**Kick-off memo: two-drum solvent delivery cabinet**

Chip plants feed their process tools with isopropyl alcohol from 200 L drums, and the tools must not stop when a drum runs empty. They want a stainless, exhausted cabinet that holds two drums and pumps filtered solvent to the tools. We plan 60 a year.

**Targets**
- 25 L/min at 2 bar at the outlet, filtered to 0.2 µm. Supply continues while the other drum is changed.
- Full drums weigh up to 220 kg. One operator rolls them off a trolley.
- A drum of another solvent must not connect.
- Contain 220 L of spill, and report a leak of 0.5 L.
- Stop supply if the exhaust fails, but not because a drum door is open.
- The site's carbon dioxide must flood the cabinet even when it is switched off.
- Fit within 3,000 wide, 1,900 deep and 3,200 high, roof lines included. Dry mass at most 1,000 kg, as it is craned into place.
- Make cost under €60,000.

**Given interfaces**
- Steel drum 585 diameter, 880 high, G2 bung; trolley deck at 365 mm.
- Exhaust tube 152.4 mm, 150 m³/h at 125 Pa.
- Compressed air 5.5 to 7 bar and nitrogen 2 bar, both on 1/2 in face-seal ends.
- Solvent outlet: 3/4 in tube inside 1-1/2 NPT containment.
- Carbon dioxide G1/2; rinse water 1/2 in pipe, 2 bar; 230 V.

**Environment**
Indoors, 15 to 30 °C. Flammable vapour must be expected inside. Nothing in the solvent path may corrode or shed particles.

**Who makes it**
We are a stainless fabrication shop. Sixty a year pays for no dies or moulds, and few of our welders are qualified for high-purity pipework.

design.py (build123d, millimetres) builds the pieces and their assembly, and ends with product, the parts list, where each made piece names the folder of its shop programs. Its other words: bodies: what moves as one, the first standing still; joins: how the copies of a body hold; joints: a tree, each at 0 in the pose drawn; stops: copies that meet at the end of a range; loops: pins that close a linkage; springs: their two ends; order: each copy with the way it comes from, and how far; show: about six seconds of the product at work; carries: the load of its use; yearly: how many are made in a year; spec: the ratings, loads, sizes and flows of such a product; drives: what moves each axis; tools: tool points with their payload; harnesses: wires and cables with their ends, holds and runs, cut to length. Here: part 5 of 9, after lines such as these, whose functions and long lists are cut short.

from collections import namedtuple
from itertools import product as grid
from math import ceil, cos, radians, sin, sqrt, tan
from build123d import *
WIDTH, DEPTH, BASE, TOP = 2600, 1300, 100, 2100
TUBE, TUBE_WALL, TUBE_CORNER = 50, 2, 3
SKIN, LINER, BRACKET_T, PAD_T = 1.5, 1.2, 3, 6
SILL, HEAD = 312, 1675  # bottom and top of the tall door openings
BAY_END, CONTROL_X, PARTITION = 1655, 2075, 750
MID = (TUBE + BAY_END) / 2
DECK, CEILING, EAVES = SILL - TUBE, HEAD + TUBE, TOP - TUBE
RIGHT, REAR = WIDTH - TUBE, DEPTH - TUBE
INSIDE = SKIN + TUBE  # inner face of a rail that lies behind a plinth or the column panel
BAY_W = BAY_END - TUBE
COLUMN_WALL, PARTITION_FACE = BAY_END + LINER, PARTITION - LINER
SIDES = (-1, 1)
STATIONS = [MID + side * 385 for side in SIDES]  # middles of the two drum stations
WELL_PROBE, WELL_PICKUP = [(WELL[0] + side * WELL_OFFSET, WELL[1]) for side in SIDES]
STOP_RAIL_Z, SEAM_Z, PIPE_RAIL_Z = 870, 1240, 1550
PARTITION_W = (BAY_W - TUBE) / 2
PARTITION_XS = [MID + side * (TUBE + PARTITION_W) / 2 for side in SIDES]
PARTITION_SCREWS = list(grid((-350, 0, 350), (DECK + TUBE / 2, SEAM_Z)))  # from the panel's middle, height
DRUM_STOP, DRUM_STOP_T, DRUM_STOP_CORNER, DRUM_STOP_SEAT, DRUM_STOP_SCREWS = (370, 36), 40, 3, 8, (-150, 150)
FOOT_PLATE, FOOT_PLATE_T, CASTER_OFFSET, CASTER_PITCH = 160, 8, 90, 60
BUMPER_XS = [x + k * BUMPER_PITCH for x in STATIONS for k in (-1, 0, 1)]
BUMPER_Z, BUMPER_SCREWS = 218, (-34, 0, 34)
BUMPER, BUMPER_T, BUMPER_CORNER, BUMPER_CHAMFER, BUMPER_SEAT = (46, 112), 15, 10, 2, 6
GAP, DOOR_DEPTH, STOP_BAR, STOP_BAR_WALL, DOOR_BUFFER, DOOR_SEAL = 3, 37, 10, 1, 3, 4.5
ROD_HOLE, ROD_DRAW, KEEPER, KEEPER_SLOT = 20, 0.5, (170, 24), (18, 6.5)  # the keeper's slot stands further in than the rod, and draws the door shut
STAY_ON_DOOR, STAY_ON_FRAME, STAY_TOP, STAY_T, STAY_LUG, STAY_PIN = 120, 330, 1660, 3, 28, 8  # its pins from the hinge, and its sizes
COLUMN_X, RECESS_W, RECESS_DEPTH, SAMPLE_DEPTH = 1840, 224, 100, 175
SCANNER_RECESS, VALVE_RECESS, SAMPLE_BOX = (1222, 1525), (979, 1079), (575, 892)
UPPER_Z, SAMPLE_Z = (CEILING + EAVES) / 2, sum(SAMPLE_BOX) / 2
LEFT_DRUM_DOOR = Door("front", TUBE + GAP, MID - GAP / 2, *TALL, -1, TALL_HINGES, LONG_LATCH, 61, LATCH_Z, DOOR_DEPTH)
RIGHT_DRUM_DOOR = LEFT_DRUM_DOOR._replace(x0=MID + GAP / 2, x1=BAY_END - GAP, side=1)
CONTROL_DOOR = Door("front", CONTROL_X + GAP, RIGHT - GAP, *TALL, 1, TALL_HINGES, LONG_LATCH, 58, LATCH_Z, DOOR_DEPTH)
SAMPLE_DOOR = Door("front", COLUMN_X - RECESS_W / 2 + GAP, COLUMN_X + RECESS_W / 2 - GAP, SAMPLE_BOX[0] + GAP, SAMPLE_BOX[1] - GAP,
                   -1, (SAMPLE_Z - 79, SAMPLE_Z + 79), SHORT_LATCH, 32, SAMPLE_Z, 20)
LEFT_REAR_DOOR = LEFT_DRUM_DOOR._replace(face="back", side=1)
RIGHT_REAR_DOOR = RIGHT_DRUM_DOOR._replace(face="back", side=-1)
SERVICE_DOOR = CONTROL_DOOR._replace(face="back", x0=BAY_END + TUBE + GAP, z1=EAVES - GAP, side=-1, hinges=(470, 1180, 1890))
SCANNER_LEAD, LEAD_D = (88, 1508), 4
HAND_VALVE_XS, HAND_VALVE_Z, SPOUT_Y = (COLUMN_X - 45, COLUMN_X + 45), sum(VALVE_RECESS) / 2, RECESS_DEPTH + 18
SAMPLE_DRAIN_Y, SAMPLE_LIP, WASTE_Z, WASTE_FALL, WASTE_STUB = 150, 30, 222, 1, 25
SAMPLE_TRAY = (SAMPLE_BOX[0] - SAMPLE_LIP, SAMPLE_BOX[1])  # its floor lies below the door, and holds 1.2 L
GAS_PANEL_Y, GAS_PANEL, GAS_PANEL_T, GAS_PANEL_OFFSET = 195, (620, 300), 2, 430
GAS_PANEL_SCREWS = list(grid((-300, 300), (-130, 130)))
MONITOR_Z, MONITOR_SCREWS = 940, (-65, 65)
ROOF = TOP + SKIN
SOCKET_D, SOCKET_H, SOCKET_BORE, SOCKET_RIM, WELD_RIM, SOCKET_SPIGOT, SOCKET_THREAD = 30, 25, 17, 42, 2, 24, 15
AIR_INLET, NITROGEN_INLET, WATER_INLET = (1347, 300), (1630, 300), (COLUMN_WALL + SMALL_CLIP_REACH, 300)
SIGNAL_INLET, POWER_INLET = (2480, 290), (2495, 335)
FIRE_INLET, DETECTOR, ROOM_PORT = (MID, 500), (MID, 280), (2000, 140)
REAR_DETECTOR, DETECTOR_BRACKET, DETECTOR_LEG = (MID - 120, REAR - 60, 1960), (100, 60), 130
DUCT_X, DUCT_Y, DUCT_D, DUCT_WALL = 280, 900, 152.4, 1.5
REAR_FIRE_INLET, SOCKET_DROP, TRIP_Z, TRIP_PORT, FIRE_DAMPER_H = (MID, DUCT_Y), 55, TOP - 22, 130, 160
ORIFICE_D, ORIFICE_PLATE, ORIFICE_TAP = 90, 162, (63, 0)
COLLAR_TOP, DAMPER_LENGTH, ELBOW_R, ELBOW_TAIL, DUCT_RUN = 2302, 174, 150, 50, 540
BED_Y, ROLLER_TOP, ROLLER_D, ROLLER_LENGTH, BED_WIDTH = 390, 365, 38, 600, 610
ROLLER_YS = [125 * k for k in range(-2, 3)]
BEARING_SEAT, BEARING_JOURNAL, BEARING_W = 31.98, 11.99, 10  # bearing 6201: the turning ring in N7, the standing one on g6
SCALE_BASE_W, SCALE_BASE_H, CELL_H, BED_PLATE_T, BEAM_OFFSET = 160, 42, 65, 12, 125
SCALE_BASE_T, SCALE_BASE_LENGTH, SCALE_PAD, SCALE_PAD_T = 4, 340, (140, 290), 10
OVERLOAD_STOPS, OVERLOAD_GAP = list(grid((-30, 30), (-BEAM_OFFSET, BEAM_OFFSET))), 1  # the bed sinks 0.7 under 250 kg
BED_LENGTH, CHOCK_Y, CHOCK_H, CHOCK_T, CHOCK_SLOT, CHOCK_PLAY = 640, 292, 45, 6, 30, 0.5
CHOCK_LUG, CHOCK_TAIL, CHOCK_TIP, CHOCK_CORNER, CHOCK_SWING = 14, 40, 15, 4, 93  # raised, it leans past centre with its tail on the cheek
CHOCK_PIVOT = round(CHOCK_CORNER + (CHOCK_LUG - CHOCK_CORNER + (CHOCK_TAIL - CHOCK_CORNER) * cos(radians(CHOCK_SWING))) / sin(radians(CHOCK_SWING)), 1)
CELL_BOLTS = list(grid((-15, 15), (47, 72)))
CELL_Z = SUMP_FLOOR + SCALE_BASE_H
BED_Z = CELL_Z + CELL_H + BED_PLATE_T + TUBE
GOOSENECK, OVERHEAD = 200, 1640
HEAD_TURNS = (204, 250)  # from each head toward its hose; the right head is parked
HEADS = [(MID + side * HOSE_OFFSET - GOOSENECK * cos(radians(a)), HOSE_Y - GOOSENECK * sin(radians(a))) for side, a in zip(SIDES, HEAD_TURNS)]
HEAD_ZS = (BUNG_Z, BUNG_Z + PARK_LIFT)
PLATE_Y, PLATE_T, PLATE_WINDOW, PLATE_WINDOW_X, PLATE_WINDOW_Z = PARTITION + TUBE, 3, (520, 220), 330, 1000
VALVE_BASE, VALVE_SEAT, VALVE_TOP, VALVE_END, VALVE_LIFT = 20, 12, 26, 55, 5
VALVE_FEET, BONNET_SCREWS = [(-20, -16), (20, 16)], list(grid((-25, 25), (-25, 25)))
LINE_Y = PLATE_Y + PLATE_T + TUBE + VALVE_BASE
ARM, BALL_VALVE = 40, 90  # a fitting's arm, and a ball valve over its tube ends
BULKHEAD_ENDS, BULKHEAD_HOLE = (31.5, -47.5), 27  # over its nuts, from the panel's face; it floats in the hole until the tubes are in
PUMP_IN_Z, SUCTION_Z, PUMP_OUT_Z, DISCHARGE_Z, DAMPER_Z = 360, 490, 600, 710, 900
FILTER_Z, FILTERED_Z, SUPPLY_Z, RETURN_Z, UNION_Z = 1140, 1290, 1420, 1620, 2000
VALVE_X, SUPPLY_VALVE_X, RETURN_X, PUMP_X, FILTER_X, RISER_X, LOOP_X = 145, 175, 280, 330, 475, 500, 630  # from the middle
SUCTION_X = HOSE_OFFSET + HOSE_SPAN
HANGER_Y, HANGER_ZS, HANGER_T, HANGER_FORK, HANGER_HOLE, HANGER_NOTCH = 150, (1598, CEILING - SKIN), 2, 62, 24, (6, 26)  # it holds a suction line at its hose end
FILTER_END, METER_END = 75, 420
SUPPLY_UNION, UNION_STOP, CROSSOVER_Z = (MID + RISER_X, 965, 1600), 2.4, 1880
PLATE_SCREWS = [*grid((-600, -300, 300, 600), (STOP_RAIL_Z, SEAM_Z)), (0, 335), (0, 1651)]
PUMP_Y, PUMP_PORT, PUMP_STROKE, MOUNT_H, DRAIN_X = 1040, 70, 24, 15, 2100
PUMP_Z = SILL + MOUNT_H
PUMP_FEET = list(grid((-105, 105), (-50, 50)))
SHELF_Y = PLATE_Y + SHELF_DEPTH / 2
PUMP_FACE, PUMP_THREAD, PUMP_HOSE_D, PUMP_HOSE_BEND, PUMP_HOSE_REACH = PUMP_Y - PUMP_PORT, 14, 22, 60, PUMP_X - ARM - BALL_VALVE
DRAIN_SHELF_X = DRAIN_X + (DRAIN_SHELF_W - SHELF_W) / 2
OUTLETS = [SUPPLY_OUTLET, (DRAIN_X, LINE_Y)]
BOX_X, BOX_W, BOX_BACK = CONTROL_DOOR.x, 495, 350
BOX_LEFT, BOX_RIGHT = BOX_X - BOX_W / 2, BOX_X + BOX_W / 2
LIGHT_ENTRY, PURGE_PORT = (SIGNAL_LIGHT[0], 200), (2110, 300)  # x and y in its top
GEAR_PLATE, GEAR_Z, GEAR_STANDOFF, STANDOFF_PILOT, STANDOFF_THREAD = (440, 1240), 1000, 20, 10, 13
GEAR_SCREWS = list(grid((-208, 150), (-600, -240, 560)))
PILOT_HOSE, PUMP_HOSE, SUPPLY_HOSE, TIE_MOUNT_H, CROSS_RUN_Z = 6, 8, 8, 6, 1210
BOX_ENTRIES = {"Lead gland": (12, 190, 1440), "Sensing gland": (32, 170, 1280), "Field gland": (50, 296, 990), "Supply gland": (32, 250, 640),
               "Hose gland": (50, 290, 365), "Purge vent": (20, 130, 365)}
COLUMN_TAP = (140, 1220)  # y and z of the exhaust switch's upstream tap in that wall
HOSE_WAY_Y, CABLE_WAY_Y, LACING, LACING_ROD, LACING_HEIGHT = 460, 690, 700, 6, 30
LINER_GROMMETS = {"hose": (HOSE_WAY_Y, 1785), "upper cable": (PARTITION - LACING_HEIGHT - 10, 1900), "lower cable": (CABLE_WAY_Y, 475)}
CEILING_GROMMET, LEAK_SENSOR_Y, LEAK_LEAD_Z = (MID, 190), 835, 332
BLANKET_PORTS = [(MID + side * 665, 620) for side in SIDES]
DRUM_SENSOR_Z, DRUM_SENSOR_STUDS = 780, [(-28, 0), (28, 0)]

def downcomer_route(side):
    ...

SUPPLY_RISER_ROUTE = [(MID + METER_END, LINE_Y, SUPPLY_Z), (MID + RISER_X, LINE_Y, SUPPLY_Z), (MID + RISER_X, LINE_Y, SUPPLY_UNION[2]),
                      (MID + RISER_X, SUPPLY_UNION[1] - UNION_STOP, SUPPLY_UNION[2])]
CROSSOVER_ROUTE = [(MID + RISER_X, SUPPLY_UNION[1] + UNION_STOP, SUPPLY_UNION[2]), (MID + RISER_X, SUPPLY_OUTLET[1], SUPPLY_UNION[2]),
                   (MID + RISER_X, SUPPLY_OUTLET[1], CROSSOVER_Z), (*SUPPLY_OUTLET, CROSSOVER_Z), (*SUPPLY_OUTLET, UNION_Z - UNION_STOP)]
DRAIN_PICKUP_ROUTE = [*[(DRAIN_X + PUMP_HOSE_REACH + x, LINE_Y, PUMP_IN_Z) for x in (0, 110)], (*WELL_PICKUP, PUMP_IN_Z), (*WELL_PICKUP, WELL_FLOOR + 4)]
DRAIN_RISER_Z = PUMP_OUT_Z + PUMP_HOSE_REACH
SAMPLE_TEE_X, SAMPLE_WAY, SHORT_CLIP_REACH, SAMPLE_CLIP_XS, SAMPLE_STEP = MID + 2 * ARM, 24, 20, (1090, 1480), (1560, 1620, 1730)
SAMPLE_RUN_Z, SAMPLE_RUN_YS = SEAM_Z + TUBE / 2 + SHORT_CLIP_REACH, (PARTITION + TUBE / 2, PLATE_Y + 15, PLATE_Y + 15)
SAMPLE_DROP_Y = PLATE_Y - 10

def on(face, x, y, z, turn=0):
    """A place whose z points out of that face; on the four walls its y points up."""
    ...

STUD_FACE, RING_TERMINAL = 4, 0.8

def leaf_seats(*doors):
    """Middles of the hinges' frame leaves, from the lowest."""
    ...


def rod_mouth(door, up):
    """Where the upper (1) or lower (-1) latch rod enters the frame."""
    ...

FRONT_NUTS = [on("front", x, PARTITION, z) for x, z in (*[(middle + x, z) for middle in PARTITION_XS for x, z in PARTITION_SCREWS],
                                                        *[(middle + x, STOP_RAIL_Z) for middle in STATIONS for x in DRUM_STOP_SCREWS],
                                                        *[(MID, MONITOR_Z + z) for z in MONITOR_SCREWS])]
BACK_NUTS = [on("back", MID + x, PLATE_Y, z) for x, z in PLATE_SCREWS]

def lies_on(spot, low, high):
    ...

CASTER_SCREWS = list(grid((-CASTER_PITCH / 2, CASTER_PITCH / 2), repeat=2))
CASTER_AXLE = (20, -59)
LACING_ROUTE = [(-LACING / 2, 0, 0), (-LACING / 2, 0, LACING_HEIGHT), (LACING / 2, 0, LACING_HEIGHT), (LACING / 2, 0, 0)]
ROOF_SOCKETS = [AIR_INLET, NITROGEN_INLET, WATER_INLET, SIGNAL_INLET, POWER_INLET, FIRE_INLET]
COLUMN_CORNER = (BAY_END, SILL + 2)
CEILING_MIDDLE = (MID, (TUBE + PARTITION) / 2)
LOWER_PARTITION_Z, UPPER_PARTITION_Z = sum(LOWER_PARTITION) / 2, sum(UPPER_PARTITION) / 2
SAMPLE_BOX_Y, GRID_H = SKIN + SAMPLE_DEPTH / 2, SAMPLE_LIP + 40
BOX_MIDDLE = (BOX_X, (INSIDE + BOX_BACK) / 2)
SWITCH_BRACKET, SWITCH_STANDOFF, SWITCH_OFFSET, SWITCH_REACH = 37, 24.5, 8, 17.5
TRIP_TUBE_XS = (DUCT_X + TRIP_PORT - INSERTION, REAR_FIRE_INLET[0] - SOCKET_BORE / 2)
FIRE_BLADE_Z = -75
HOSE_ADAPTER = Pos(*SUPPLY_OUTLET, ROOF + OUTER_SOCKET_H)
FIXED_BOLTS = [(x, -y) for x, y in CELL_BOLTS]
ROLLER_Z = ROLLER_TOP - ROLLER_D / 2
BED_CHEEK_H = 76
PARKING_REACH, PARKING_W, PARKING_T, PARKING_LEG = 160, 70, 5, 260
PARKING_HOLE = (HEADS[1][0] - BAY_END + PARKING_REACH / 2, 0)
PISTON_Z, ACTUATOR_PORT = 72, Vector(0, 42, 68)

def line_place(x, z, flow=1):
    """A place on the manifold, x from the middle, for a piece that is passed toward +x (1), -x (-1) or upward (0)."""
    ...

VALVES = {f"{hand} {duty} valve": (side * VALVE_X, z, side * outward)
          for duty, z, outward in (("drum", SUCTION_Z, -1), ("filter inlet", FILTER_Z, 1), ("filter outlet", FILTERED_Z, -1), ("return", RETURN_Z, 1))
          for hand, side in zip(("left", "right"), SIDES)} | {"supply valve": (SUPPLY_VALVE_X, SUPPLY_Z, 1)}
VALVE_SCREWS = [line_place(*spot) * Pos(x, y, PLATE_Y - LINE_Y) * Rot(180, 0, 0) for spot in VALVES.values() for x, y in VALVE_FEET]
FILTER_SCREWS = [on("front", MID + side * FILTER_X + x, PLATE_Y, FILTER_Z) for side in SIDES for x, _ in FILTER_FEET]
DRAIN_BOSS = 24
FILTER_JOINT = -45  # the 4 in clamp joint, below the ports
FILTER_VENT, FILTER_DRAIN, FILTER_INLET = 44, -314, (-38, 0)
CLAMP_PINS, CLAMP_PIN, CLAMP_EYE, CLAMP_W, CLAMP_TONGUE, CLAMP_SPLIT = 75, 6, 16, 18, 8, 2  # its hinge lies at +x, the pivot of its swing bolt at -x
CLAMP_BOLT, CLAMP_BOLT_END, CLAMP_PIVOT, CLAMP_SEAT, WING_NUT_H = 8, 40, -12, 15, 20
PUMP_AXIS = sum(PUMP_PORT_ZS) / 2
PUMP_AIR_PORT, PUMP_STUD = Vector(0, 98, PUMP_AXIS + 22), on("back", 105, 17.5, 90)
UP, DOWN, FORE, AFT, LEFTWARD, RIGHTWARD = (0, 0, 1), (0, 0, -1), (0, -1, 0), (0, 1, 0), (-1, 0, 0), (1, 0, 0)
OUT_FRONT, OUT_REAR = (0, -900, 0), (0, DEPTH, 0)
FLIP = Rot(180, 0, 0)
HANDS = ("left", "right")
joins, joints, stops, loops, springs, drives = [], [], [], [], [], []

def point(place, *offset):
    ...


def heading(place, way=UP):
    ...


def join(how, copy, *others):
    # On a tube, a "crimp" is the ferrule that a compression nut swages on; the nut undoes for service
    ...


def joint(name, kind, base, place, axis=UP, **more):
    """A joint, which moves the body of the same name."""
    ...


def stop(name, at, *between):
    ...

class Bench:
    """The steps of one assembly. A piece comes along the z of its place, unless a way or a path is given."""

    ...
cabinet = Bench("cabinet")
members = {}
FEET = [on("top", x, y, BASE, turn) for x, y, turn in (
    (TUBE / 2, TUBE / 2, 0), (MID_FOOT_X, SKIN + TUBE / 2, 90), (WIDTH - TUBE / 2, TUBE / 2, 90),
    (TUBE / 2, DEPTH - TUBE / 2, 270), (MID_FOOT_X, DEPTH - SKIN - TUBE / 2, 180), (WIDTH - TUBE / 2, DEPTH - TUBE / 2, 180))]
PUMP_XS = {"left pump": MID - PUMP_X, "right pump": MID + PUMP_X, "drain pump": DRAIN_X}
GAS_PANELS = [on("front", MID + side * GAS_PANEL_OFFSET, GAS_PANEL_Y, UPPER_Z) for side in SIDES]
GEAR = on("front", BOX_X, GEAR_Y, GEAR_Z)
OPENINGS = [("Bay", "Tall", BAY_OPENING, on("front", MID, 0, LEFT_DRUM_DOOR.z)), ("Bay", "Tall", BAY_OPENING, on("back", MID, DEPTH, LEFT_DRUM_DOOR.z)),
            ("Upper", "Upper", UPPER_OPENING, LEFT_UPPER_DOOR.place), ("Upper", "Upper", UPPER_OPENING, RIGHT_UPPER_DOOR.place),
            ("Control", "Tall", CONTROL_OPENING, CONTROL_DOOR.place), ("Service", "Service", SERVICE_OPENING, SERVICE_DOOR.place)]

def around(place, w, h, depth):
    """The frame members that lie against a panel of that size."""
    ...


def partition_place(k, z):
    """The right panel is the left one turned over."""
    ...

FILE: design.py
def weld_inside():
    for foot in FEET:
        middle = (FOOT_PLATE - TUBE) / 2
        bench = Bench(f"foot plate {FEET.index(foot) + 1}")
        foot_plate = bench.weld("Foot plate", foot, around(foot * Pos(middle, middle), FOOT_PLATE, FOOT_PLATE, FOOT_PLATE_T))
        bench.weld("Weld nut M16", foot, [foot_plate])
        cabinet.take(bench, DOWN, 40)
    for hand, x in zip(HANDS, STATIONS):
        bench, base = Bench(f"{hand} scale base"), on("top", x, BED_Y, CELL_Z)
        bench.weld("Scale pad", base * Pos(0, 0, -SCALE_BASE_T), [bench.weld("Scale base", base, ["Sump-1"])], DOWN)
        cabinet.take(bench, UP, 200)
    for name, x in PUMP_XS.items():
        bench = Bench(f"{name} shelf")
        piece, middle = ("Drain shelf", DRAIN_SHELF_X) if x == DRAIN_X else ("Pump shelf", x)
        tray = bench.weld(piece, on("top", middle, SHELF_Y, SILL), ["Inner rail-1", "Rear sill-1"])
        bench.weld("Shelf pad", Pos(x, PUMP_Y, SILL - BRACKET_T), [tray], DOWN)
        cabinet.take(bench, UP, 60)
    cabinet.weld("Drain pickup", Pos(DRAIN_PICKUP_ROUTE[0]), ["Drain shelf-1"], UP, 220)
    wall_z = (SILL + EAVES) / 2
    for piece, place, w, h in (
            ("Left liner", on("right", TUBE, (TUBE + PARTITION) / 2, wall_z), PARTITION - TUBE, EAVES - SILL),
            ("Right liner", on("left", BAY_END, (INSIDE + PARTITION) / 2, wall_z), PARTITION - INSIDE, EAVES - SILL),
            *[("Gas box back", on("front", x, PARTITION, UPPER_Z), PARTITION_W, EAVES - CEILING) for x in PARTITION_XS],
            ("Rear panel", on("back", MID, DEPTH, UPPER_Z), BAY_W, EAVES - CEILING)):
        cabinet.weld(piece, place, around(place, w, h, 20))
    ceiling = cabinet.weld("Bay ceiling", on("top", *CEILING_MIDDLE, CEILING), ["Transom-1", "Ceiling rail-1", "Ceiling rail-2", "Left liner-1", "Right liner-1"], DOWN)
    for k, side in enumerate(SIDES):
        cabinet.weld("Upper partition", partition_place(k, UPPER_PARTITION_Z), [f"Seam rail-{k + 1}", f"Ceiling rail-{k + 1}"],
                     path=[(0, -50, 0), (-200 * side, 0, -100), OUT_FRONT])
    cabinet.weld("Drop pipe", Pos(*FIRE_INLET, CEILING), [cabinet.weld("Roof socket", on("under", *FIRE_INLET, CEILING - SKIN), [ceiling])])
    posts = [panel * Pos(x, (TOP + CEILING) / 2 - UPPER_Z, -GAS_PANEL_T) for panel in GAS_PANELS for x, _ in GAS_PANEL_SCREWS[::2]]
    cabinet.weld_all("Gas panel post", posts, ceiling, UP)
    for hand, side in zip(HANDS, SIDES):
        place = on("top", MID + side * (BAY_W - PARKING_REACH) / 2, HEADS[1][1], HEAD_ZS[1], 90 - 90 * side)
        bracket = cabinet.weld("Parking bracket", place, [f"{hand.title()} liner-1"], (-side, 0, 0))
        cabinet.weld("Parking cup", place * Pos(PARKING_HOLE) * Rot(0, 0, side * HEAD_TURNS[1]), [bracket])
        cabinet.weld("Suction hanger", on("back", MID + side * SUCTION_X, HANGER_Y, sum(HANGER_ZS) / 2), [ceiling, f"{hand.title()} liner-1"],
                     path=[(-100 * side, 0, 0), (0, 0, -150), OUT_FRONT])
    for opening, jamb, (w, h), place in OPENINGS:
        for piece, turn, length, out in ((f"{opening} stop bar", 0, w, h), (f"{jamb} jamb bar", 90, h - 2 * STOP_BAR, w)):
            for side in SIDES:
                bar = place * Rot(0, 0, turn) * Pos(0, side * (out - STOP_BAR) / 2, STOP_BAR - TUBE)
                cabinet.weld(piece, bar, around(bar * Pos(0, 0, STOP_BAR), length - 2, STOP_BAR, 2 * STOP_BAR))
    for turn, doors, rails in ((0, (LEFT_DRUM_DOOR, RIGHT_DRUM_DOOR), ("Front sill-1", "Transom-1")), (180, (LEFT_REAR_DOOR, RIGHT_REAR_DOOR), ("Rear sill-1", "Transom-2"))):
        for up, rail in zip(SIDES, rails):
            first, second = [Vector(point(rod_mouth(door, up), 0, SKIN * (up < 0), -ROD_DRAW)) for door in doors]
            cabinet.weld("Rod keeper", on("top", *(first + second) / 2, turn), [rail], (0, 0, -up))


def weld_control_box():
    bench = Bench("control box")
    box = bench.fit("Control box", on("back", BOX_X, BOX_BACK, (SILL + CEILING) / 2))
    bench.weld("Control box floor", Pos(*BOX_MIDDLE, SILL + SKIN), [box], DOWN)
    top = bench.weld("Control box top", Pos(*BOX_MIDDLE, CEILING), [box])
    bench.weld_all("Weld standoff", [GEAR * Pos(*spot, -2 - GEAR_STANDOFF) for spot in GEAR_SCREWS], box)
    cabinet.take(bench, AFT, 300)
    join("weld", box, "Column post-1", "Right front post-1")  # and its floor and top to the sill and the head rail
    cabinet.weld_all("Drop pipe", [Pos(*inlet, CEILING) for inlet in (SIGNAL_INLET, POWER_INLET)], top)


SAMPLE_STOP = SAMPLE_DOOR.place * Pos((RECESS_W - STOP_BAR) / 2, SAMPLE_DOOR.spindle[1], -SAMPLE_DOOR.depth)


def weld_column():
    bench = Bench("column front")
    panel = bench.fit("Column panel", on("front", COLUMN_CORNER[0], 0, COLUMN_CORNER[1]))
    door = SAMPLE_DOOR
    bench.weld("Sample hinge strip", leaf_seats(door)[0] * Pos(0, 0, -SKIN), [panel], AFT)
    for piece, (low, high), depth, floor, top in (("Scanner recess", SCANNER_RECESS, RECESS_DEPTH, "Recess end", "Recess end"),
                                                  ("Valve recess", VALVE_RECESS, RECESS_DEPTH, "Recess end", "Recess end"),
                                                  ("Sample box", SAMPLE_TRAY, SAMPLE_DEPTH, "Sample box floor", "Sample box top")):
        walls = bench.weld(piece, on("back", COLUMN_X, SKIN + depth, (low + high) / 2), [panel])
        bench.weld(floor, Pos(COLUMN_X, SKIN + depth / 2, low), [panel, walls], AFT, depth + 10)
        if piece == "Sample box":
            bench.weld("Sample grid", Pos(COLUMN_X, (door.depth + depth) / 2, low + GRID_H), ["Sample box floor-1"], path=[(0, 0, SAMPLE_LIP + 5), (0, -depth - 10, 0)])
            bench.weld("Sample keeper", SAMPLE_STOP * Pos(0, 0, -DOOR_BUFFER), [walls])
        bench.weld(top, Pos(COLUMN_X, SKIN + depth / 2, high + SKIN), [panel, walls], AFT, depth + 10)
    cabinet.take(bench, FORE, 250)
    join("weld", panel, "Bay post-1", "Column post-1", "Control head rail-1", "Column head rail-1")
    join("weld", "Sample drain-1", "Sample box floor-1")


def weld_skins():
    bench, z = Bench("front plinth"), (BASE + SILL) / 2
    plinth = bench.weld("Front plinth", on("front", WIDTH / 2, 0, z), ["Base rail-1", "Front sill-1"])
    bench.weld_all("Bumper plate", [on("front", x, SKIN, BUMPER_Z) for x in STATIONS], plinth, AFT)
    cabinet.take(bench, FORE)
    cabinet.weld("Rear plinth", on("back", WIDTH / 2, DEPTH, z), ["Base rail-2", "Rear sill-1"])
    for face, x in zip(HANDS, (-LINER, WIDTH + LINER)):
        place = on(face, x, DEPTH / 2, (BASE + TOP) / 2)
        cabinet.weld("Side skin", place, around(place, DEPTH, TOP - BASE, LINER))
    place = Pos(WIDTH / 2, DEPTH / 2, ROOF)
    roof = cabinet.weld("Roof", place, [name for name in around(place, WIDTH, DEPTH, SKIN) if "rail" in name])
    join("weld", roof, *[f"Gas panel post-{k}" for k in range(1, 5)])
    sockets = dict(zip(ROOF_SOCKETS, cabinet.weld_all("Roof socket", [Pos(*at, ROOF) for at in ROOF_SOCKETS], roof)))
    for k, at in enumerate((FIRE_INLET, SIGNAL_INLET, POWER_INLET), 1):
        join("weld", f"Drop pipe-{k}", sockets[at])
    cabinet.weld_all("Containment socket", [Pos(*at, ROOF) for at in OUTLETS], roof)
    cabinet.weld("Duct flange", Pos(DUCT_X, DUCT_Y, COLLAR_TOP), [cabinet.weld("Duct collar", Pos(DUCT_X, DUCT_Y, ROOF), [roof])])
    cabinet.weld("Port boss", ROOM_BOSS, [roof], path=[(0, 0, -100), OUT_REAR])
    socket = cabinet.weld("Through socket", Pos(*REAR_FIRE_INLET, ROOF), [roof])
    tube = cabinet.weld("Trip tube", on("right", TRIP_TUBE_XS[0], DUCT_Y, TRIP_Z), [socket], path=[(-20, 0, 0), (0, 0, -500), OUT_REAR])
    place = Pos(DUCT_X, DUCT_Y, TOP)
    case, blade = cabinet.unit({"Fire damper case": None, "Fire damper blade": "fire damper"}, place, path=[(-20, 0, 0), (0, 0, -500), OUT_REAR])
    join("weld", case, roof)
    join("crimp", case, tube)
    joint("fire damper", "hinge", "frame", place * Pos(0, 0, FIRE_BLADE_Z), RIGHTWARD, range=[0, 90], holds_by=[blade, case])
    bench = Bench("exhaust orifice")
    bench.weld("Port boss", SENSING_BOSS, [bench.weld("Orifice plate", ORIFICE, [case])])
    cabinet.take(bench, path=[(0, 0, -400), OUT_REAR])


# Each lacing bar: what it is welded to, where, and its ties along it
LACING_BARS = [
    ("Bay ceiling-1", Pos(530, HOSE_WAY_Y, CEILING), {"gas 1": -80, "gas 2": 100, "gas 3": 270}),
    ("Bay ceiling-1", Pos(1250, HOSE_WAY_Y, CEILING), {"gas 4": -240, "gas 5": -10, "gas 6": 220}),
    ("Right liner-1", on("right", COLUMN_WALL, HOSE_WAY_Y, 1280, 90), {"supply 1": 310, "supply 2": 0, "supply 3": -310}),
    ("Right liner-1", on("right", COLUMN_WALL, CABLE_WAY_Y, 1330, 90), {"riser 1": 290, "riser 2": 0, "riser 3": -290}),
    ("Gas box back-2", on("front", PARTITION_XS[1], PARTITION, LINER_GROMMETS["upper cable"][1]), {"back 1": -260, "back 2": 0, "back 3": 260}),
    ("Ceiling rail-2", on("back", PARTITION_XS[1], PLATE_Y, HEAD + 35), {"upper 1": 300, "upper 2": 0, "upper 3": -300}),
    ("Transom-2", on("front", PARTITION_XS[1], REAR, HEAD + 40), {"rear 1": -200, "rear 2": 40, "rear 3": 280}),
    ("Column post-3", on("right", BAY_END + TUBE, PARTITION + TUBE / 2 + 5, 760, 90), {"post 1": -260, "post 2": 30, "post 3": 320}),
]
TOP_TIES = {"Ceiling rail-2": {"exhaust 2": 320, "exhaust 3": 20, "exhaust 4": -320}}  # for a second bundle, on top of that bar
BLANKET_BOSSES = [on("under", *at, CEILING - SKIN, 90 + 90 * side) for at, side in zip(BLANKET_PORTS, SIDES)]
ORIFICE = Pos(DUCT_X, DUCT_Y, TOP - FIRE_DAMPER_H)
SENSING_BOSS, PURGE_BOSS = ORIFICE * on("under", *ORIFICE_TAP, -SKIN), on("top", *PURGE_PORT, CEILING, 180)
ROOM_BOSS = on("under", *ROOM_PORT, TOP, 180)  # open to the room above the roof
# Open to the service column, ahead of the orifice plate. So the exhaust switch reads the flow, and not the suction: 60 Pa at least
COLUMN_BOSS = on("left", BOX_LEFT, *COLUMN_TAP, -90)
STRAP_Y, STRAP_Z, UPPER_STRAP_Z, STRAP_DROP = 110, 760, 2000, 200
# Each earth stud on the frame: what it is welded to, and where
FRAME_STUDS = {
    "left drum door": ("Left liner-1", on("right", TUBE, STRAP_Y, STRAP_Z)),
    "right drum door": ("Right liner-1", on("left", BAY_END, STRAP_Y, STRAP_Z)),
    "left upper door": ("Left liner-1", on("right", TUBE, STRAP_Y, UPPER_STRAP_Z)),
    "right upper door": ("Right liner-1", on("left", BAY_END, STRAP_Y, UPPER_STRAP_Z)),
    "control door": ("Control box-1", on("left", BOX_RIGHT - SKIN, STRAP_Y, STRAP_Z)),
    "left rear door": ("Left rear post-1", on("front", TUBE - 12, REAR, STRAP_Z)),
    "right rear door": ("Rear post-1", on("front", BAY_END + 12, REAR, STRAP_Z)),
    "service door": ("Right rear post-1", on("front", RIGHT + 12, REAR, STRAP_Z)),
    "control box": ("Control box-1", on("left", BOX_RIGHT - SKIN, 240, 660)),
    "monitor": ("Centre post-1", on("front", MID, PARTITION, MONITOR_Z + 190)),
    "site": ("Right rear post-1", on("back", WIDTH - TUBE / 2, DEPTH, BASE + 100)),
    **{name: (shelf_copy, Pos(x + 60, PUMP_Y + 110, SILL)) for (name, x), shelf_copy in zip(PUMP_XS.items(), ("Pump shelf-1", "Pump shelf-2", "Drain shelf-1"))},
}
# Both switches stand equally deep behind their doors. The control door's bracket lies with its leg to the rear, along the wall of the box
SWITCH_BRACKETS = {"Control box-1": on("front", BOX_LEFT + SKIN + SWITCH_BRACKET / 2, TUBE + SWITCH_STANDOFF - BRACKET_T, CONTROL_DOOR.z + CONTROL_DOOR.spindle[1]),
                   "Rear post-1": on("front", BAY_END + TUBE + 10.5, REAR - SWITCH_STANDOFF, SERVICE_DOOR.z + SERVICE_DOOR.spindle[1])}
SWITCH_SEATS = [SWITCH_BRACKETS["Control box-1"] * Pos(0, 0, -BRACKET_T) * FLIP, SWITCH_BRACKETS["Rear post-1"]]
earth_points, tie_points = {}, {}


def weld_earth_stud(bench, name, base, place):
    earth_points.setdefault(name, []).append((bench.weld("Earth stud", place, [base], travel=30), place))
    bench.fit("Lock nut M6", place * Pos(0, 0, STUD_FACE + RING_TERMINAL))


def weld_fixings():
    """Lacing bars, gas ports, tube clips and earth studs, while roof and sides are still open."""
    for base, place, ties in LACING_BARS:
        bar = cabinet.weld("Lacing bar", place * Pos(LACING_ROUTE[0]), [base])
        tie_points.update({name: (bar, place * Pos(x, 0, LACING_HEIGHT + LACING_ROD / 2)) for name, x in ties.items()})
        tie_points.update({name: (bar, place * on("back", x, LACING_ROD / 2, LACING_HEIGHT)) for name, x in TOP_TIES.get(base, {}).items()})
    cabinet.weld_all("Port boss", BLANKET_BOSSES, "Bay ceiling-1", travel=150)
    cabinet.weld("Port boss", PURGE_BOSS, ["Control box top-1"])
    cabinet.weld("Port boss", COLUMN_BOSS, ["Control box-1"], travel=60)
    for k, (hand, side) in enumerate(zip(HANDS, SIDES), 1):
        for rail, z in (("Stop rail", STOP_RAIL_Z), ("Seam rail", SEAM_Z + 15)):
            join("snap", f"{hand.title()} downcomer-1", cabinet.weld("Line clip", on("back", MID + side * SUCTION_X, PLATE_Y, z), [f"{rail}-{k}"]))
    join("snap", "Drain riser-1", cabinet.weld("Line clip", on("back", DRAIN_X, PLATE_Y, PIPE_RAIL_Z), ["Pipe rail-1"]))
    for z in (1300, 1700):
        join("snap", "Flush line-1", cabinet.weld("Small clip", on("right", COLUMN_WALL, WATER_INLET[1], z), ["Right liner-1"]))
    join("snap", "Sample line-1", *cabinet.weld_all("Rail clip", [on("top", x, SAMPLE_RUN_YS[0], SEAM_Z + TUBE / 2, 90) for x in SAMPLE_CLIP_XS], "Seam rail-2"),
         cabinet.weld("Small clip", on("right", BAY_END + TUBE, SAMPLE_DROP_Y, SAMPLE_RUN_Z - 35), ["Column post-3"]))
    # The sample line's last leg slides in endwise, and its clip grips it by its spring alone
    join("clamp", "Sample line-1", cabinet.weld("Small clip", on("right", BAY_END + TUBE, PARTITION + 9, HAND_VALVE_Z, 90), ["Column post-3"]))
    cabinet.weld_all("Stay lug", [stay_pin(door, STAY_ON_FRAME, TUBE) * Pos(0, 0, STOP_BAR + 0.1) for door in (LEFT_DRUM_DOOR, RIGHT_DRUM_DOOR)],
                     "Bay stop bar-2", path=[(0, 30, 0), (0, 0, -100), OUT_FRONT])
    x, _, z = REAR_DETECTOR
    cabinet.weld("Detector bracket", on("under", x, REAR - DETECTOR_BRACKET[0] / 2, z, -90), ["Rear head rail-1"], FORE)
    for post, place in SWITCH_BRACKETS.items():
        cabinet.weld("Switch bracket", place, [post], RIGHTWARD)
    for name, (base, place) in FRAME_STUDS.items():
        weld_earth_stud(cabinet, name, base, place)


def set_rivet_nuts():
    for spots, path in ((FRONT_NUTS, [(0, -50, 0), (0, 0, 100), OUT_FRONT]), (BACK_NUTS, [OUT_REAR])):
        for nut, spot in zip(cabinet.fit_all("Rivet nut", spots, path=path), spots):
            join("crimp", nut, *[name for name, box in members.items() if lies_on(spot, *box)])
    spots = [panel * Pos(*spot, -GAS_PANEL_T) for panel in GAS_PANELS for spot in GAS_PANEL_SCREWS]
    for k, nut in enumerate(cabinet.fit_all("Rivet nut", spots)):
        join("crimp", nut, f"Gas panel post-{k // 2 + 1}")


def fit_feet():
    for k, foot in enumerate(FEET, 1):
        cabinet.fit("Levelling foot", foot * Pos(0, 0, -BASE), DOWN, 60)
        caster = foot * Pos(CASTER_OFFSET, CASTER_OFFSET, -FOOT_PLATE_T)
        cabinet.unit({"Caster fork": None, "Caster wheel": f"caster {k}"}, caster, DOWN)
        cabinet.fit_all("Cap screw M8x12", [caster * Pos(*spot, -4) * FLIP for spot in CASTER_SCREWS], travel=100)
        joint(f"caster {k}", "hinge", "frame", caster * Pos(CASTER_AXLE[0], 0, CASTER_AXLE[1]), AFT)  # its fork swivels too
    cabinet.fit_all("Bumper", [on("front", x, 0, BUMPER_Z) for x in BUMPER_XS])
    seats = [on("front", x, -BUMPER_SEAT, BUMPER_Z + z) for x in BUMPER_XS for z in BUMPER_SCREWS]
    cabinet.fit_all("Flange screw M6x16", seats)


def fit_partition():
    y = PARTITION_FACE
    for k, (side, x) in enumerate(zip(SIDES, PARTITION_XS)):
        path = [(0, -50, 0), (-200 * side, 0, 100), OUT_FRONT]
        cabinet.fit("Lower partition", partition_place(k, LOWER_PARTITION_Z), path=path)
        cabinet.fit_all("Button screw M5x10", [on("front", x + along, y, z) for along, z in PARTITION_SCREWS], path=path)
        cabinet.fit("Drum stop", on("front", STATIONS[k], y, STOP_RAIL_Z))
        cabinet.fit_all("Cap screw M5x16", [on("front", STATIONS[k] + along, y - DRUM_STOP_SEAT, STOP_RAIL_Z) for along in DRUM_STOP_SCREWS], travel=60)
        sensor = on("front", STATIONS[k], y, DRUM_SENSOR_Z)
        cabinet.fit("Drum sensor", sensor)
        cabinet.fit_all("Nut M4", [sensor * Pos(*spot, -LINER) * FLIP for spot in DRUM_SENSOR_STUDS])
        for piece, along, z in (("Suction bulkhead", SUCTION_X, OVERHEAD), ("Return bulkhead", RETURN_X, RETURN_Z)):
            cabinet.fit(piece, on("front", MID + side * along, y, z), path=[(0, -100, 0), (0, 0, -100), OUT_FRONT])
            cabinet.fit("Bulkhead nut", on("back", MID + side * along, PARTITION, z), travel=60)
    join("snap", cabinet.fit("Small grommet", on("front", MID + PUMP_X, y, LEAK_LEAD_Z)), "Lower partition-2")
    cabinet.fit("Earth monitor", on("front", MID, PARTITION, MONITOR_Z))
    cabinet.fit_all("Button screw M5x10", [on("front", MID, PARTITION - 4, MONITOR_Z + z) for z in MONITOR_SCREWS], travel=50)
    cabinet.fit("Fire nozzle", on("under", *FIRE_INLET, CEILING - SKIN - SOCKET_H), path=[(0, 0, -100), OUT_FRONT])
    cabinet.fit("Flame detector", on("under", *DETECTOR, CEILING - SKIN), path=[(0, 0, -100), OUT_FRONT])
    cabinet.fit("Panel nut M20", Pos(*DETECTOR, CEILING))
    cabinet.fit("Fire nozzle", on("under", *REAR_FIRE_INLET, ROOF - SOCKET_DROP), path=[(0, 0, -450), OUT_REAR])
    cabinet.fit("Flame detector", on("under", *REAR_DETECTOR), path=[(0, 0, -350), OUT_REAR])
    cabinet.fit("Panel nut M20", Pos(REAR_DETECTOR) * Pos(0, 0, GAS_PANEL_T), path=[(0, 0, 30), (0, -100, 0), (0, 0, -400), OUT_REAR])
    join("snap", cabinet.fit("Small grommet", on("under", *CEILING_GROMMET, CEILING - SKIN), path=[(0, 0, -100), OUT_FRONT]), "Bay ceiling-1")
    for at in LINER_GROMMETS.values():
        join("snap", cabinet.fit("Large grommet", on("right", COLUMN_WALL, *at), path=[(100, 0, 0), OUT_REAR]), "Right liner-1")


def chock_pivot(side):
    """Outside the bed's outer cheek."""
    return STATIONS[side > 0] + side * (BED_WIDTH / 2 + BRACKET_T + CHOCK_LUG), BED_Y - CHOCK_Y, BED_Z + BED_CHEEK_H - CHOCK_SLOT + CHOCK_PIVOT


def chock_lug(side):
    return on("front", *chock_pivot(side), -90 * side) * Pos(0, 0, -CHOCK_T / 2 - 0.1)


def fit_scale(hand, x):
    cell = Pos(x, BED_Y, CELL_Z)
    path = [(0, 0, 250), OUT_FRONT]
    cabinet.fit("Load cell", cell, path=path)
    cabinet.fit_all("Cap screw M8x65", [cell * Pos(*spot, 52) for spot in FIXED_BOLTS], path=path)
    cabinet.fit_all("Overload stop", [cell * Pos(spot) for spot in OVERLOAD_STOPS], path=path)
    bench = Bench(f"{hand} bed")
    top = cell * Pos(0, 0, CELL_H + BED_PLATE_T)
    beams = bench.weld_all("Bed beam", [on("right", x, BED_Y + side * BEAM_OFFSET, BED_Z - TUBE / 2) for side in SIDES], bench.fit("Bed plate", top), UP)
    for face, side in zip(reversed(HANDS), SIDES):
        cheek = bench.weld("Bed cheek", on(face, x + side * BED_WIDTH / 2, BED_Y, BED_Z + BED_CHEEK_H / 2), beams, UP)
        if face != hand:
            bench.weld("Chock lug", chock_lug(side), [cheek], UP)
    cabinet.take(bench, path=path)
    cabinet.fit_all("Cap screw M8x25", [top * Pos(spot) for spot in CELL_BOLTS], path=path)
    for k, y in enumerate(ROLLER_YS, 1):
        name, place = f"{hand} roller {k}", on("right", x, BED_Y + y, ROLLER_Z)
        press = Bench(name)
        roller = press.fit("Roller", place, body=name)
        press.fit("Roller axle", place, travel=BED_WIDTH + 10)
        for end in (place, place * FLIP):
            outer, _ = press.unit({"Bearing outer ring": name, "Bearing inner ring": None}, end * Pos(0, 0, ROLLER_LENGTH / 2 - BEARING_W))
            join("press", outer, roller)
        cabinet.take(press, path=path)
        joint(name, "hinge", "frame", place)
    for face, side in zip(HANDS, SIDES):
        screws = [on(face, x + side * (BED_WIDTH / 2 + 3), BED_Y + y, ROLLER_Z) for y in ROLLER_YS]
        cabinet.fit_all("Cap screw M6x12", screws, path=[(20 * side, 0, 0), *path])


PLATE_BACK, SHELF_TIE_Y = PLATE_Y + PLATE_T, REAR - 35
# Each tie mount: what it sticks to, and where
PLATE_TIES = {
    **{f"cross {k}": ("Valve plate-1", on("back", MID + x, PLATE_BACK, CROSS_RUN_Z)) for k, x in enumerate((580, 340, 100), 2)},
    **{f"up {k}": ("Valve plate-1", on("back", MID, PLATE_BACK, z, 90)) for k, z in enumerate((1330, 1520), 1)},
    **{f"down {k}": ("Valve plate-1", on("back", MID, PLATE_BACK, z, 90)) for k, z in enumerate((1090, 840, 590), 1)},
}
FRAME_TIES = {
    **{f"deck {k}": ("Bay rail-1", on("top", BAY_END + 34, y, SILL, 90)) for k, y in enumerate((470, 620), 1)},
    "deck 3": ("Inner rail-1", on("top", BAY_END + 110, PARTITION + TUBE / 2, SILL, 90)),
    "cross 1": ("Column post-3", on("back", BAY_END + TUBE / 2, PLATE_Y, CROSS_RUN_Z)),
    "right shelf": ("Pump shelf-2", Pos(MID + PUMP_X + 125, SHELF_TIE_Y, SILL)),
    "between shelves": ("Pump shelf-2", Pos(MID + PUMP_X - 125, SHELF_TIE_Y, SILL)),
    "left shelf": ("Pump shelf-1", Pos(MID - PUMP_X + 125, SHELF_TIE_Y, SILL)),
    "drain shelf": ("Drain shelf-1", Pos(DRAIN_X - 125, SHELF_TIE_Y, SILL)),
    "service post": ("Rear post-1", on("front", BAY_END + TUBE / 2, REAR, 1500, 90)),
}
HIGH_TIES = {"exhaust 1": ("Ceiling rail-1", on("back", MID - 210, PLATE_Y, HEAD + 33))}
WELL_TIES = {
    "well 1": ("Drain shelf-1", on("top", WELL_PROBE[0], 1000, SILL, 90)),
    "well 2": ("Inner rail-1", on("top", WELL_PROBE[0], PARTITION + TUBE / 2, SILL, 90)),
    "well 3": ("Control box-1", on("back", BOX_LEFT + 90, BOX_BACK, 700, 90)),
}
BAY_TIES = {
    "over bay": ("Bay ceiling-1", on("top", MID + 70, 370, CEILING, 90)),
    **{f"low {k}": (f"Lower partition-{1 + (x > MID)}", on("front", x, PARTITION_FACE, LINER_GROMMETS["lower cable"][1])) for k, x in enumerate((660, 970, 1420), 1)},
    **{f"{hand} cell": (f"Scale base-{k}", on("top", x + 58, BED_Y + 150, CELL_Z, 90)) for k, (hand, x) in enumerate(zip(HANDS, STATIONS), 1)},
}
BOX_TIES = {f"wall {k}": ("Control box-1", on("left", BOX_RIGHT - SKIN, 170, z, 90)) for k, z in enumerate((470, 800), 1)}
DOOR_TIES = {f"door {k}": ("Control door-1", on("back", BOX_X + x, SKIN, z, turn)) for k, (x, z, turn) in enumerate(((170, 1150, 90), (110, 1245, 0), (30, 1245, 0)), 1)}


def fit_tie_mounts(bench, ties, *way_out):
    for name, (base, place) in ties.items():
        mount = bench.fit("Tie mount", place, path=[heading(place, (0, 0, 30)), *way_out])
        join("glue", mount, base)
        tie_points[name] = (mount, place * Pos(0, 0, TIE_MOUNT_H))

def fit_manifold():
    """Orbital welds on the bench; then the plate goes on from the front, and the whole goes in through the rear doors."""
    bench = Bench("manifold")

    def weld(piece, place, *to):
        return bench.weld(piece, place, to, AFT, 200)

    def spool(piece, x, z, face, *to):
        return weld(piece, on(face, MID + x, LINE_Y, z), *to)

    def valve(name, *to):
        seats[name] = weld("Valve body", line_place(*VALVES[name]), *to)
        return seats[name]

    def isolate(name, side, z, to):
        place = line_place(side * (ARM + BALL_VALVE / 2), z, side)
        body, handle = bench.unit({"Ball valve body": None, "Ball valve handle": name}, place, AFT, 200)
        join("weld", body, to)
        joint(name, "hinge", "frame", place, range=[0, 90], holds_by=[handle, body])

    seats = {}
    pump_tee = bench.fit("Drain tee", line_place(0, PUMP_IN_Z, -1))
    suction = weld("Cross", line_place(0, SUCTION_Z), spool("Short spool", 0, PUMP_IN_Z + ARM, "top", pump_tee))
    discharge = weld("Cross", line_place(0, DISCHARGE_Z), weld("Relief valve", line_place(0, PUMP_OUT_Z, 0), suction))
    damper = weld("Pulsation damper", line_place(0, DAMPER_Z, 0), spool("Short spool", 0, DISCHARGE_Z + ARM, "top", discharge))
    filter_tee = weld("Tee", line_place(0, FILTER_Z), spool("Damper spool", 0, DAMPER_Z + 100, "top", damper))
    filtered = []
    for hand, side in zip(HANDS, SIDES):
        isolate(f"{hand} pump inlet", side, PUMP_IN_Z, pump_tee)
        isolate(f"{hand} pump outlet", side, DISCHARGE_Z, discharge)
        weld(f"{hand.title()} downcomer", Pos(downcomer_route(side)[0]), valve(f"{hand} drum valve", spool("Short spool", side * ARM, SUCTION_Z, hand, suction)))
        last = valve(f"{hand} filter inlet valve", spool("Short spool", side * ARM, FILTER_Z, hand, filter_tee))
        last = spool("Filter spool", side * (VALVE_X + VALVE_END), FILTER_Z, hand, last)
        head = on("top", MID + side * FILTER_X, LINE_Y, FILTER_Z, 90 - 90 * side)
        last = valve(f"{hand} filter outlet valve", weld("Filter loop", head * Pos(FILTER_END, 0, 0), weld("Filter head", head, last)))
        filtered.append(spool("Short spool", side * ARM, FILTERED_Z, hand, last))
    supply = weld("Cross", line_place(0, SUPPLY_Z), spool("Short spool", 0, FILTERED_Z + ARM, "top", weld("Tee", line_place(0, FILTERED_Z, -1), *filtered)))
    spool("Pressure transmitter", -ARM, SUPPLY_Z, "left", supply)
    last = valve("supply valve", weld("Sample tee", on("front", SAMPLE_TEE_X, LINE_Y, SUPPLY_Z), supply))
    weld("Supply riser", Pos(SUPPLY_RISER_ROUTE[0]), weld("Flow meter", line_place(METER_END - 70, SUPPLY_Z), spool("Short spool", SUPPLY_VALVE_X + VALVE_END, SUPPLY_Z, "right", last)))
    return_tee = weld("Tee", line_place(0, RETURN_Z), weld("Back pressure regulator", line_place(0, (SUPPLY_Z + RETURN_Z) / 2, 0), supply))
    for k, (hand, side) in enumerate(zip(HANDS, SIDES), 1):
        last = valve(f"{hand} return valve", spool("Short spool", side * ARM, RETURN_Z, hand, return_tee))
        leg = weld("Return leg", Pos(MID + side * (VALVE_X + VALVE_END), LINE_Y, RETURN_Z) * Rot(0, 90 - 90 * side, 0), last)
        join("crimp", f"Return bulkhead-{k}", leg)
        join("crimp", f"Suction bulkhead-{k}", f"{hand.title()} downcomer-1")
        for along, z in ((SUCTION_X, OVERHEAD), (RETURN_X, RETURN_Z)):
            bench.fit("Compression nut", on("front", MID + side * along, PARTITION_FACE - BULKHEAD_ENDS[1], z))

    valve_places = [line_place(*spot) for spot in VALVES.values()]
    bench.fit_all("Bonnet seal", [place * Pos(0, 0, VALVE_TOP - 0.75) for place in valve_places])
    for name, (x, z, _) in VALVES.items():
        place = on("back", MID + x, LINE_Y, z, 90 if x < 0 else -90)  # air ports toward the middle
        case, stem = bench.unit({"Actuator case": None, "Valve stem": name}, place)
        joint(name, "slide", "frame", place * Pos(0, 0, PISTON_Z), range=[0, VALVE_LIFT])
        stop(name, 0, stem, seats[name])
        stop(name, VALVE_LIFT, stem, case)
        drives.append({"joint": name, "by": [case, stem], "rated": 600, "peak": 900, "speed": 25, "brake": False})  # piston 50 at 5.5 to 7 bar, less its spring
    bench.fit_all("Cap screw M5x16", [place * Pos(*spot, VALVE_TOP + 8) for place in valve_places for spot in BONNET_SCREWS], travel=120)
    bench.fit_all("Valve standoff", [place * Pos(0, 0, -VALVE_BASE - TUBE / 2) for place in valve_places], FORE)
    backing = Bench("valve plate")
    backing.fit("Valve plate", on("front", MID, PLATE_Y, FILTER_Z))
    fit_tie_mounts(backing, PLATE_TIES)
    bench.take(backing, FORE)
    bench.fit_all("Cap screw M6x65", VALVE_SCREWS, travel=80)
    bench.fit_all("Cap screw M6x12", FILTER_SCREWS)
    cabinet.take(bench, AFT, 600)
    cabinet.fit_all("Flange screw M5x12", [on("back", MID + x, PLATE_Y + PLATE_T, z) for x, z in PLATE_SCREWS])
    cabinet.unit(dict.fromkeys(["Bleed valve body", "Bleed valve stem"]), line_place(0, PUMP_IN_Z) * Pos(0, 0, DRAIN_BOSS))
    for k, side in enumerate(SIDES, 1):
        face = Pos(MID + side * FILTER_X, LINE_Y, FILTER_Z + FILTER_JOINT)
        join("press", cabinet.fit("Filter cartridge", face, DOWN), f"Filter head-{k}")  # pushed in by hand on its own two O-rings
        below = [[0, 0, -275], [0, 500, 0]]
        cabinet.fit("Filter gasket", face * Pos(0, 0, -1.5), path=below)
        bowl = cabinet.fit("Filter bowl", face * Pos(0, 0, -1.5), path=below)
        clamp = face * Pos(0, 0, -0.75) * Rot(0, 90 - 90 * side, 0)
        jaws = [cabinet.copy(jaw, clamp) for jaw in ("Filter clamp jaw", "Filter clamp swing jaw")]
        cabinet.step([*jaws, cabinet.copy("Filter clamp nut", clamp * on("back", -CLAMP_PINS, CLAMP_SEAT, 0))], AFT, 500, {})
        for jaw in jaws:
            join("clamp", jaw, bowl, f"Filter head-{k}")
        for port in (face * Pos(side * FILTER_INLET[0], 0, FILTER_VENT - FILTER_JOINT), face * Pos(0, 0, FILTER_DRAIN - 1.5) * Rot(0, 180, 0)):
            cabinet.unit(dict.fromkeys(["Bleed valve body", "Bleed valve stem"]), port)


def fit_pumps():
    """The mounts and their screws, like those of the manifold and the latches, go in with thread-locker."""
    for k, (name, x) in enumerate(PUMP_XS.items(), 1):
        place = Pos(x, PUMP_Y, PUMP_Z)
        cabinet.fit_all("Pump mount", [place * Pos(*foot, -MOUNT_H) for foot in PUMP_FEET])
        inlet, outlet = Pos(x, PUMP_FACE, PUMP_IN_Z), Pos(x, PUMP_FACE, PUMP_OUT_Z)
        if x == DRAIN_X:
            riser = cabinet.fit("Drain riser", Pos(x, LINE_Y, DRAIN_RISER_Z), AFT, 400)
            hoses = ("Pump hose", inlet, "Drain pickup-1", LEFTWARD), ("Pump hose", outlet * Rot(0, -90, 0), riser, DOWN)
        else:
            outward = RIGHTWARD if x > MID else LEFTWARD
            hoses = (("Pump hose", inlet * Rot(0, 180 * (x > MID), 0), f"Ball valve body-{2 * k - 1}", outward),
                     (f"{HANDS[k - 1].title()} discharge hose", outlet, f"Ball valve body-{2 * k}", outward))
        for piece, port, tube, way in hoses:
            join("crimp", cabinet.fit(piece, port, path=[[30 * v for v in way], OUT_REAR]), tube)
        case, piston = cabinet.unit({"Pump case": None, "Pump rod": name}, place, AFT, 400)
        cabinet.fit_all("Cap screw M6x16", [place * Pos(*foot, 8) for foot in PUMP_FEET])
        cabinet.fit("Lock nut M6", place * PUMP_STUD * Pos(0, 0, STUD_FACE + RING_TERMINAL))
        earth_points[name].append((case, place * PUMP_STUD))
        joint(name, "slide", "frame", place * Pos(0, 0, PUMP_AXIS), RIGHTWARD, range=[-PUMP_STROKE / 2, PUMP_STROKE / 2])
        for side in SIDES:
            stop(name, side * PUMP_STROKE / 2, piston, case)
        # Diaphragms of 110 effective at 5.5 to 7 bar: 0.23 L a stroke, 40 L/min at 70 mm/s
        drives.append({"joint": name, "by": [case, piston], "rated": 5200, "peak": 6600, "speed": 70, "brake": False})


def fit_outlets():
    """Each tube goes in from above, and is welded to its socket's floor from below."""
    coupling = cabinet.fit("Union", on("back", *SUPPLY_UNION), travel=60)
    crossover = cabinet.fit("Supply crossover", Pos(CROSSOVER_ROUTE[0]), path=[(0, 80, 0), (0, 0, -400), OUT_REAR])
    join("crimp", coupling, "Supply riser-1", crossover)
    cabinet.fit("Hose adapter", HOSE_ADAPTER)
    for k, (at, riser, tube) in enumerate(zip(OUTLETS, (crossover, "Drain riser-1"), ("Supply tube", "Outlet tube")), 1):
        coupling = cabinet.fit("Union", Pos(*at, UNION_Z), path=[(0, 0, 30), (0, 60, 0), (0, 0, -450), OUT_REAR])
        join("crimp", coupling, riser, cabinet.weld(tube, Pos(*at, UNION_Z + UNION_STOP), [f"Containment socket-{k}"], UP, 200))


def fit_leak_sensor():
    cabinet.fit("Leak sensor", Pos(*WELL_PROBE, SILL), path=[(0, 0, 220), OUT_REAR])


def fit_flood_sensor():
    cabinet.fit("Flood sensor", Pos(MID + PUMP_X, LEAK_SENSOR_Y, SILL), path=[(0, 0, 200), OUT_REAR])


BOX_WALL = {piece: on("left", BOX_LEFT, y, z) for piece, (_, y, z) in BOX_ENTRIES.items()}
LEAD_GLANDS = [on("back", COLUMN_X + SCANNER_LEAD[0], RECESS_DEPTH + SKIN, SCANNER_LEAD[1]), BOX_WALL["Lead gland"], Pos(*LIGHT_ENTRY, CEILING)]
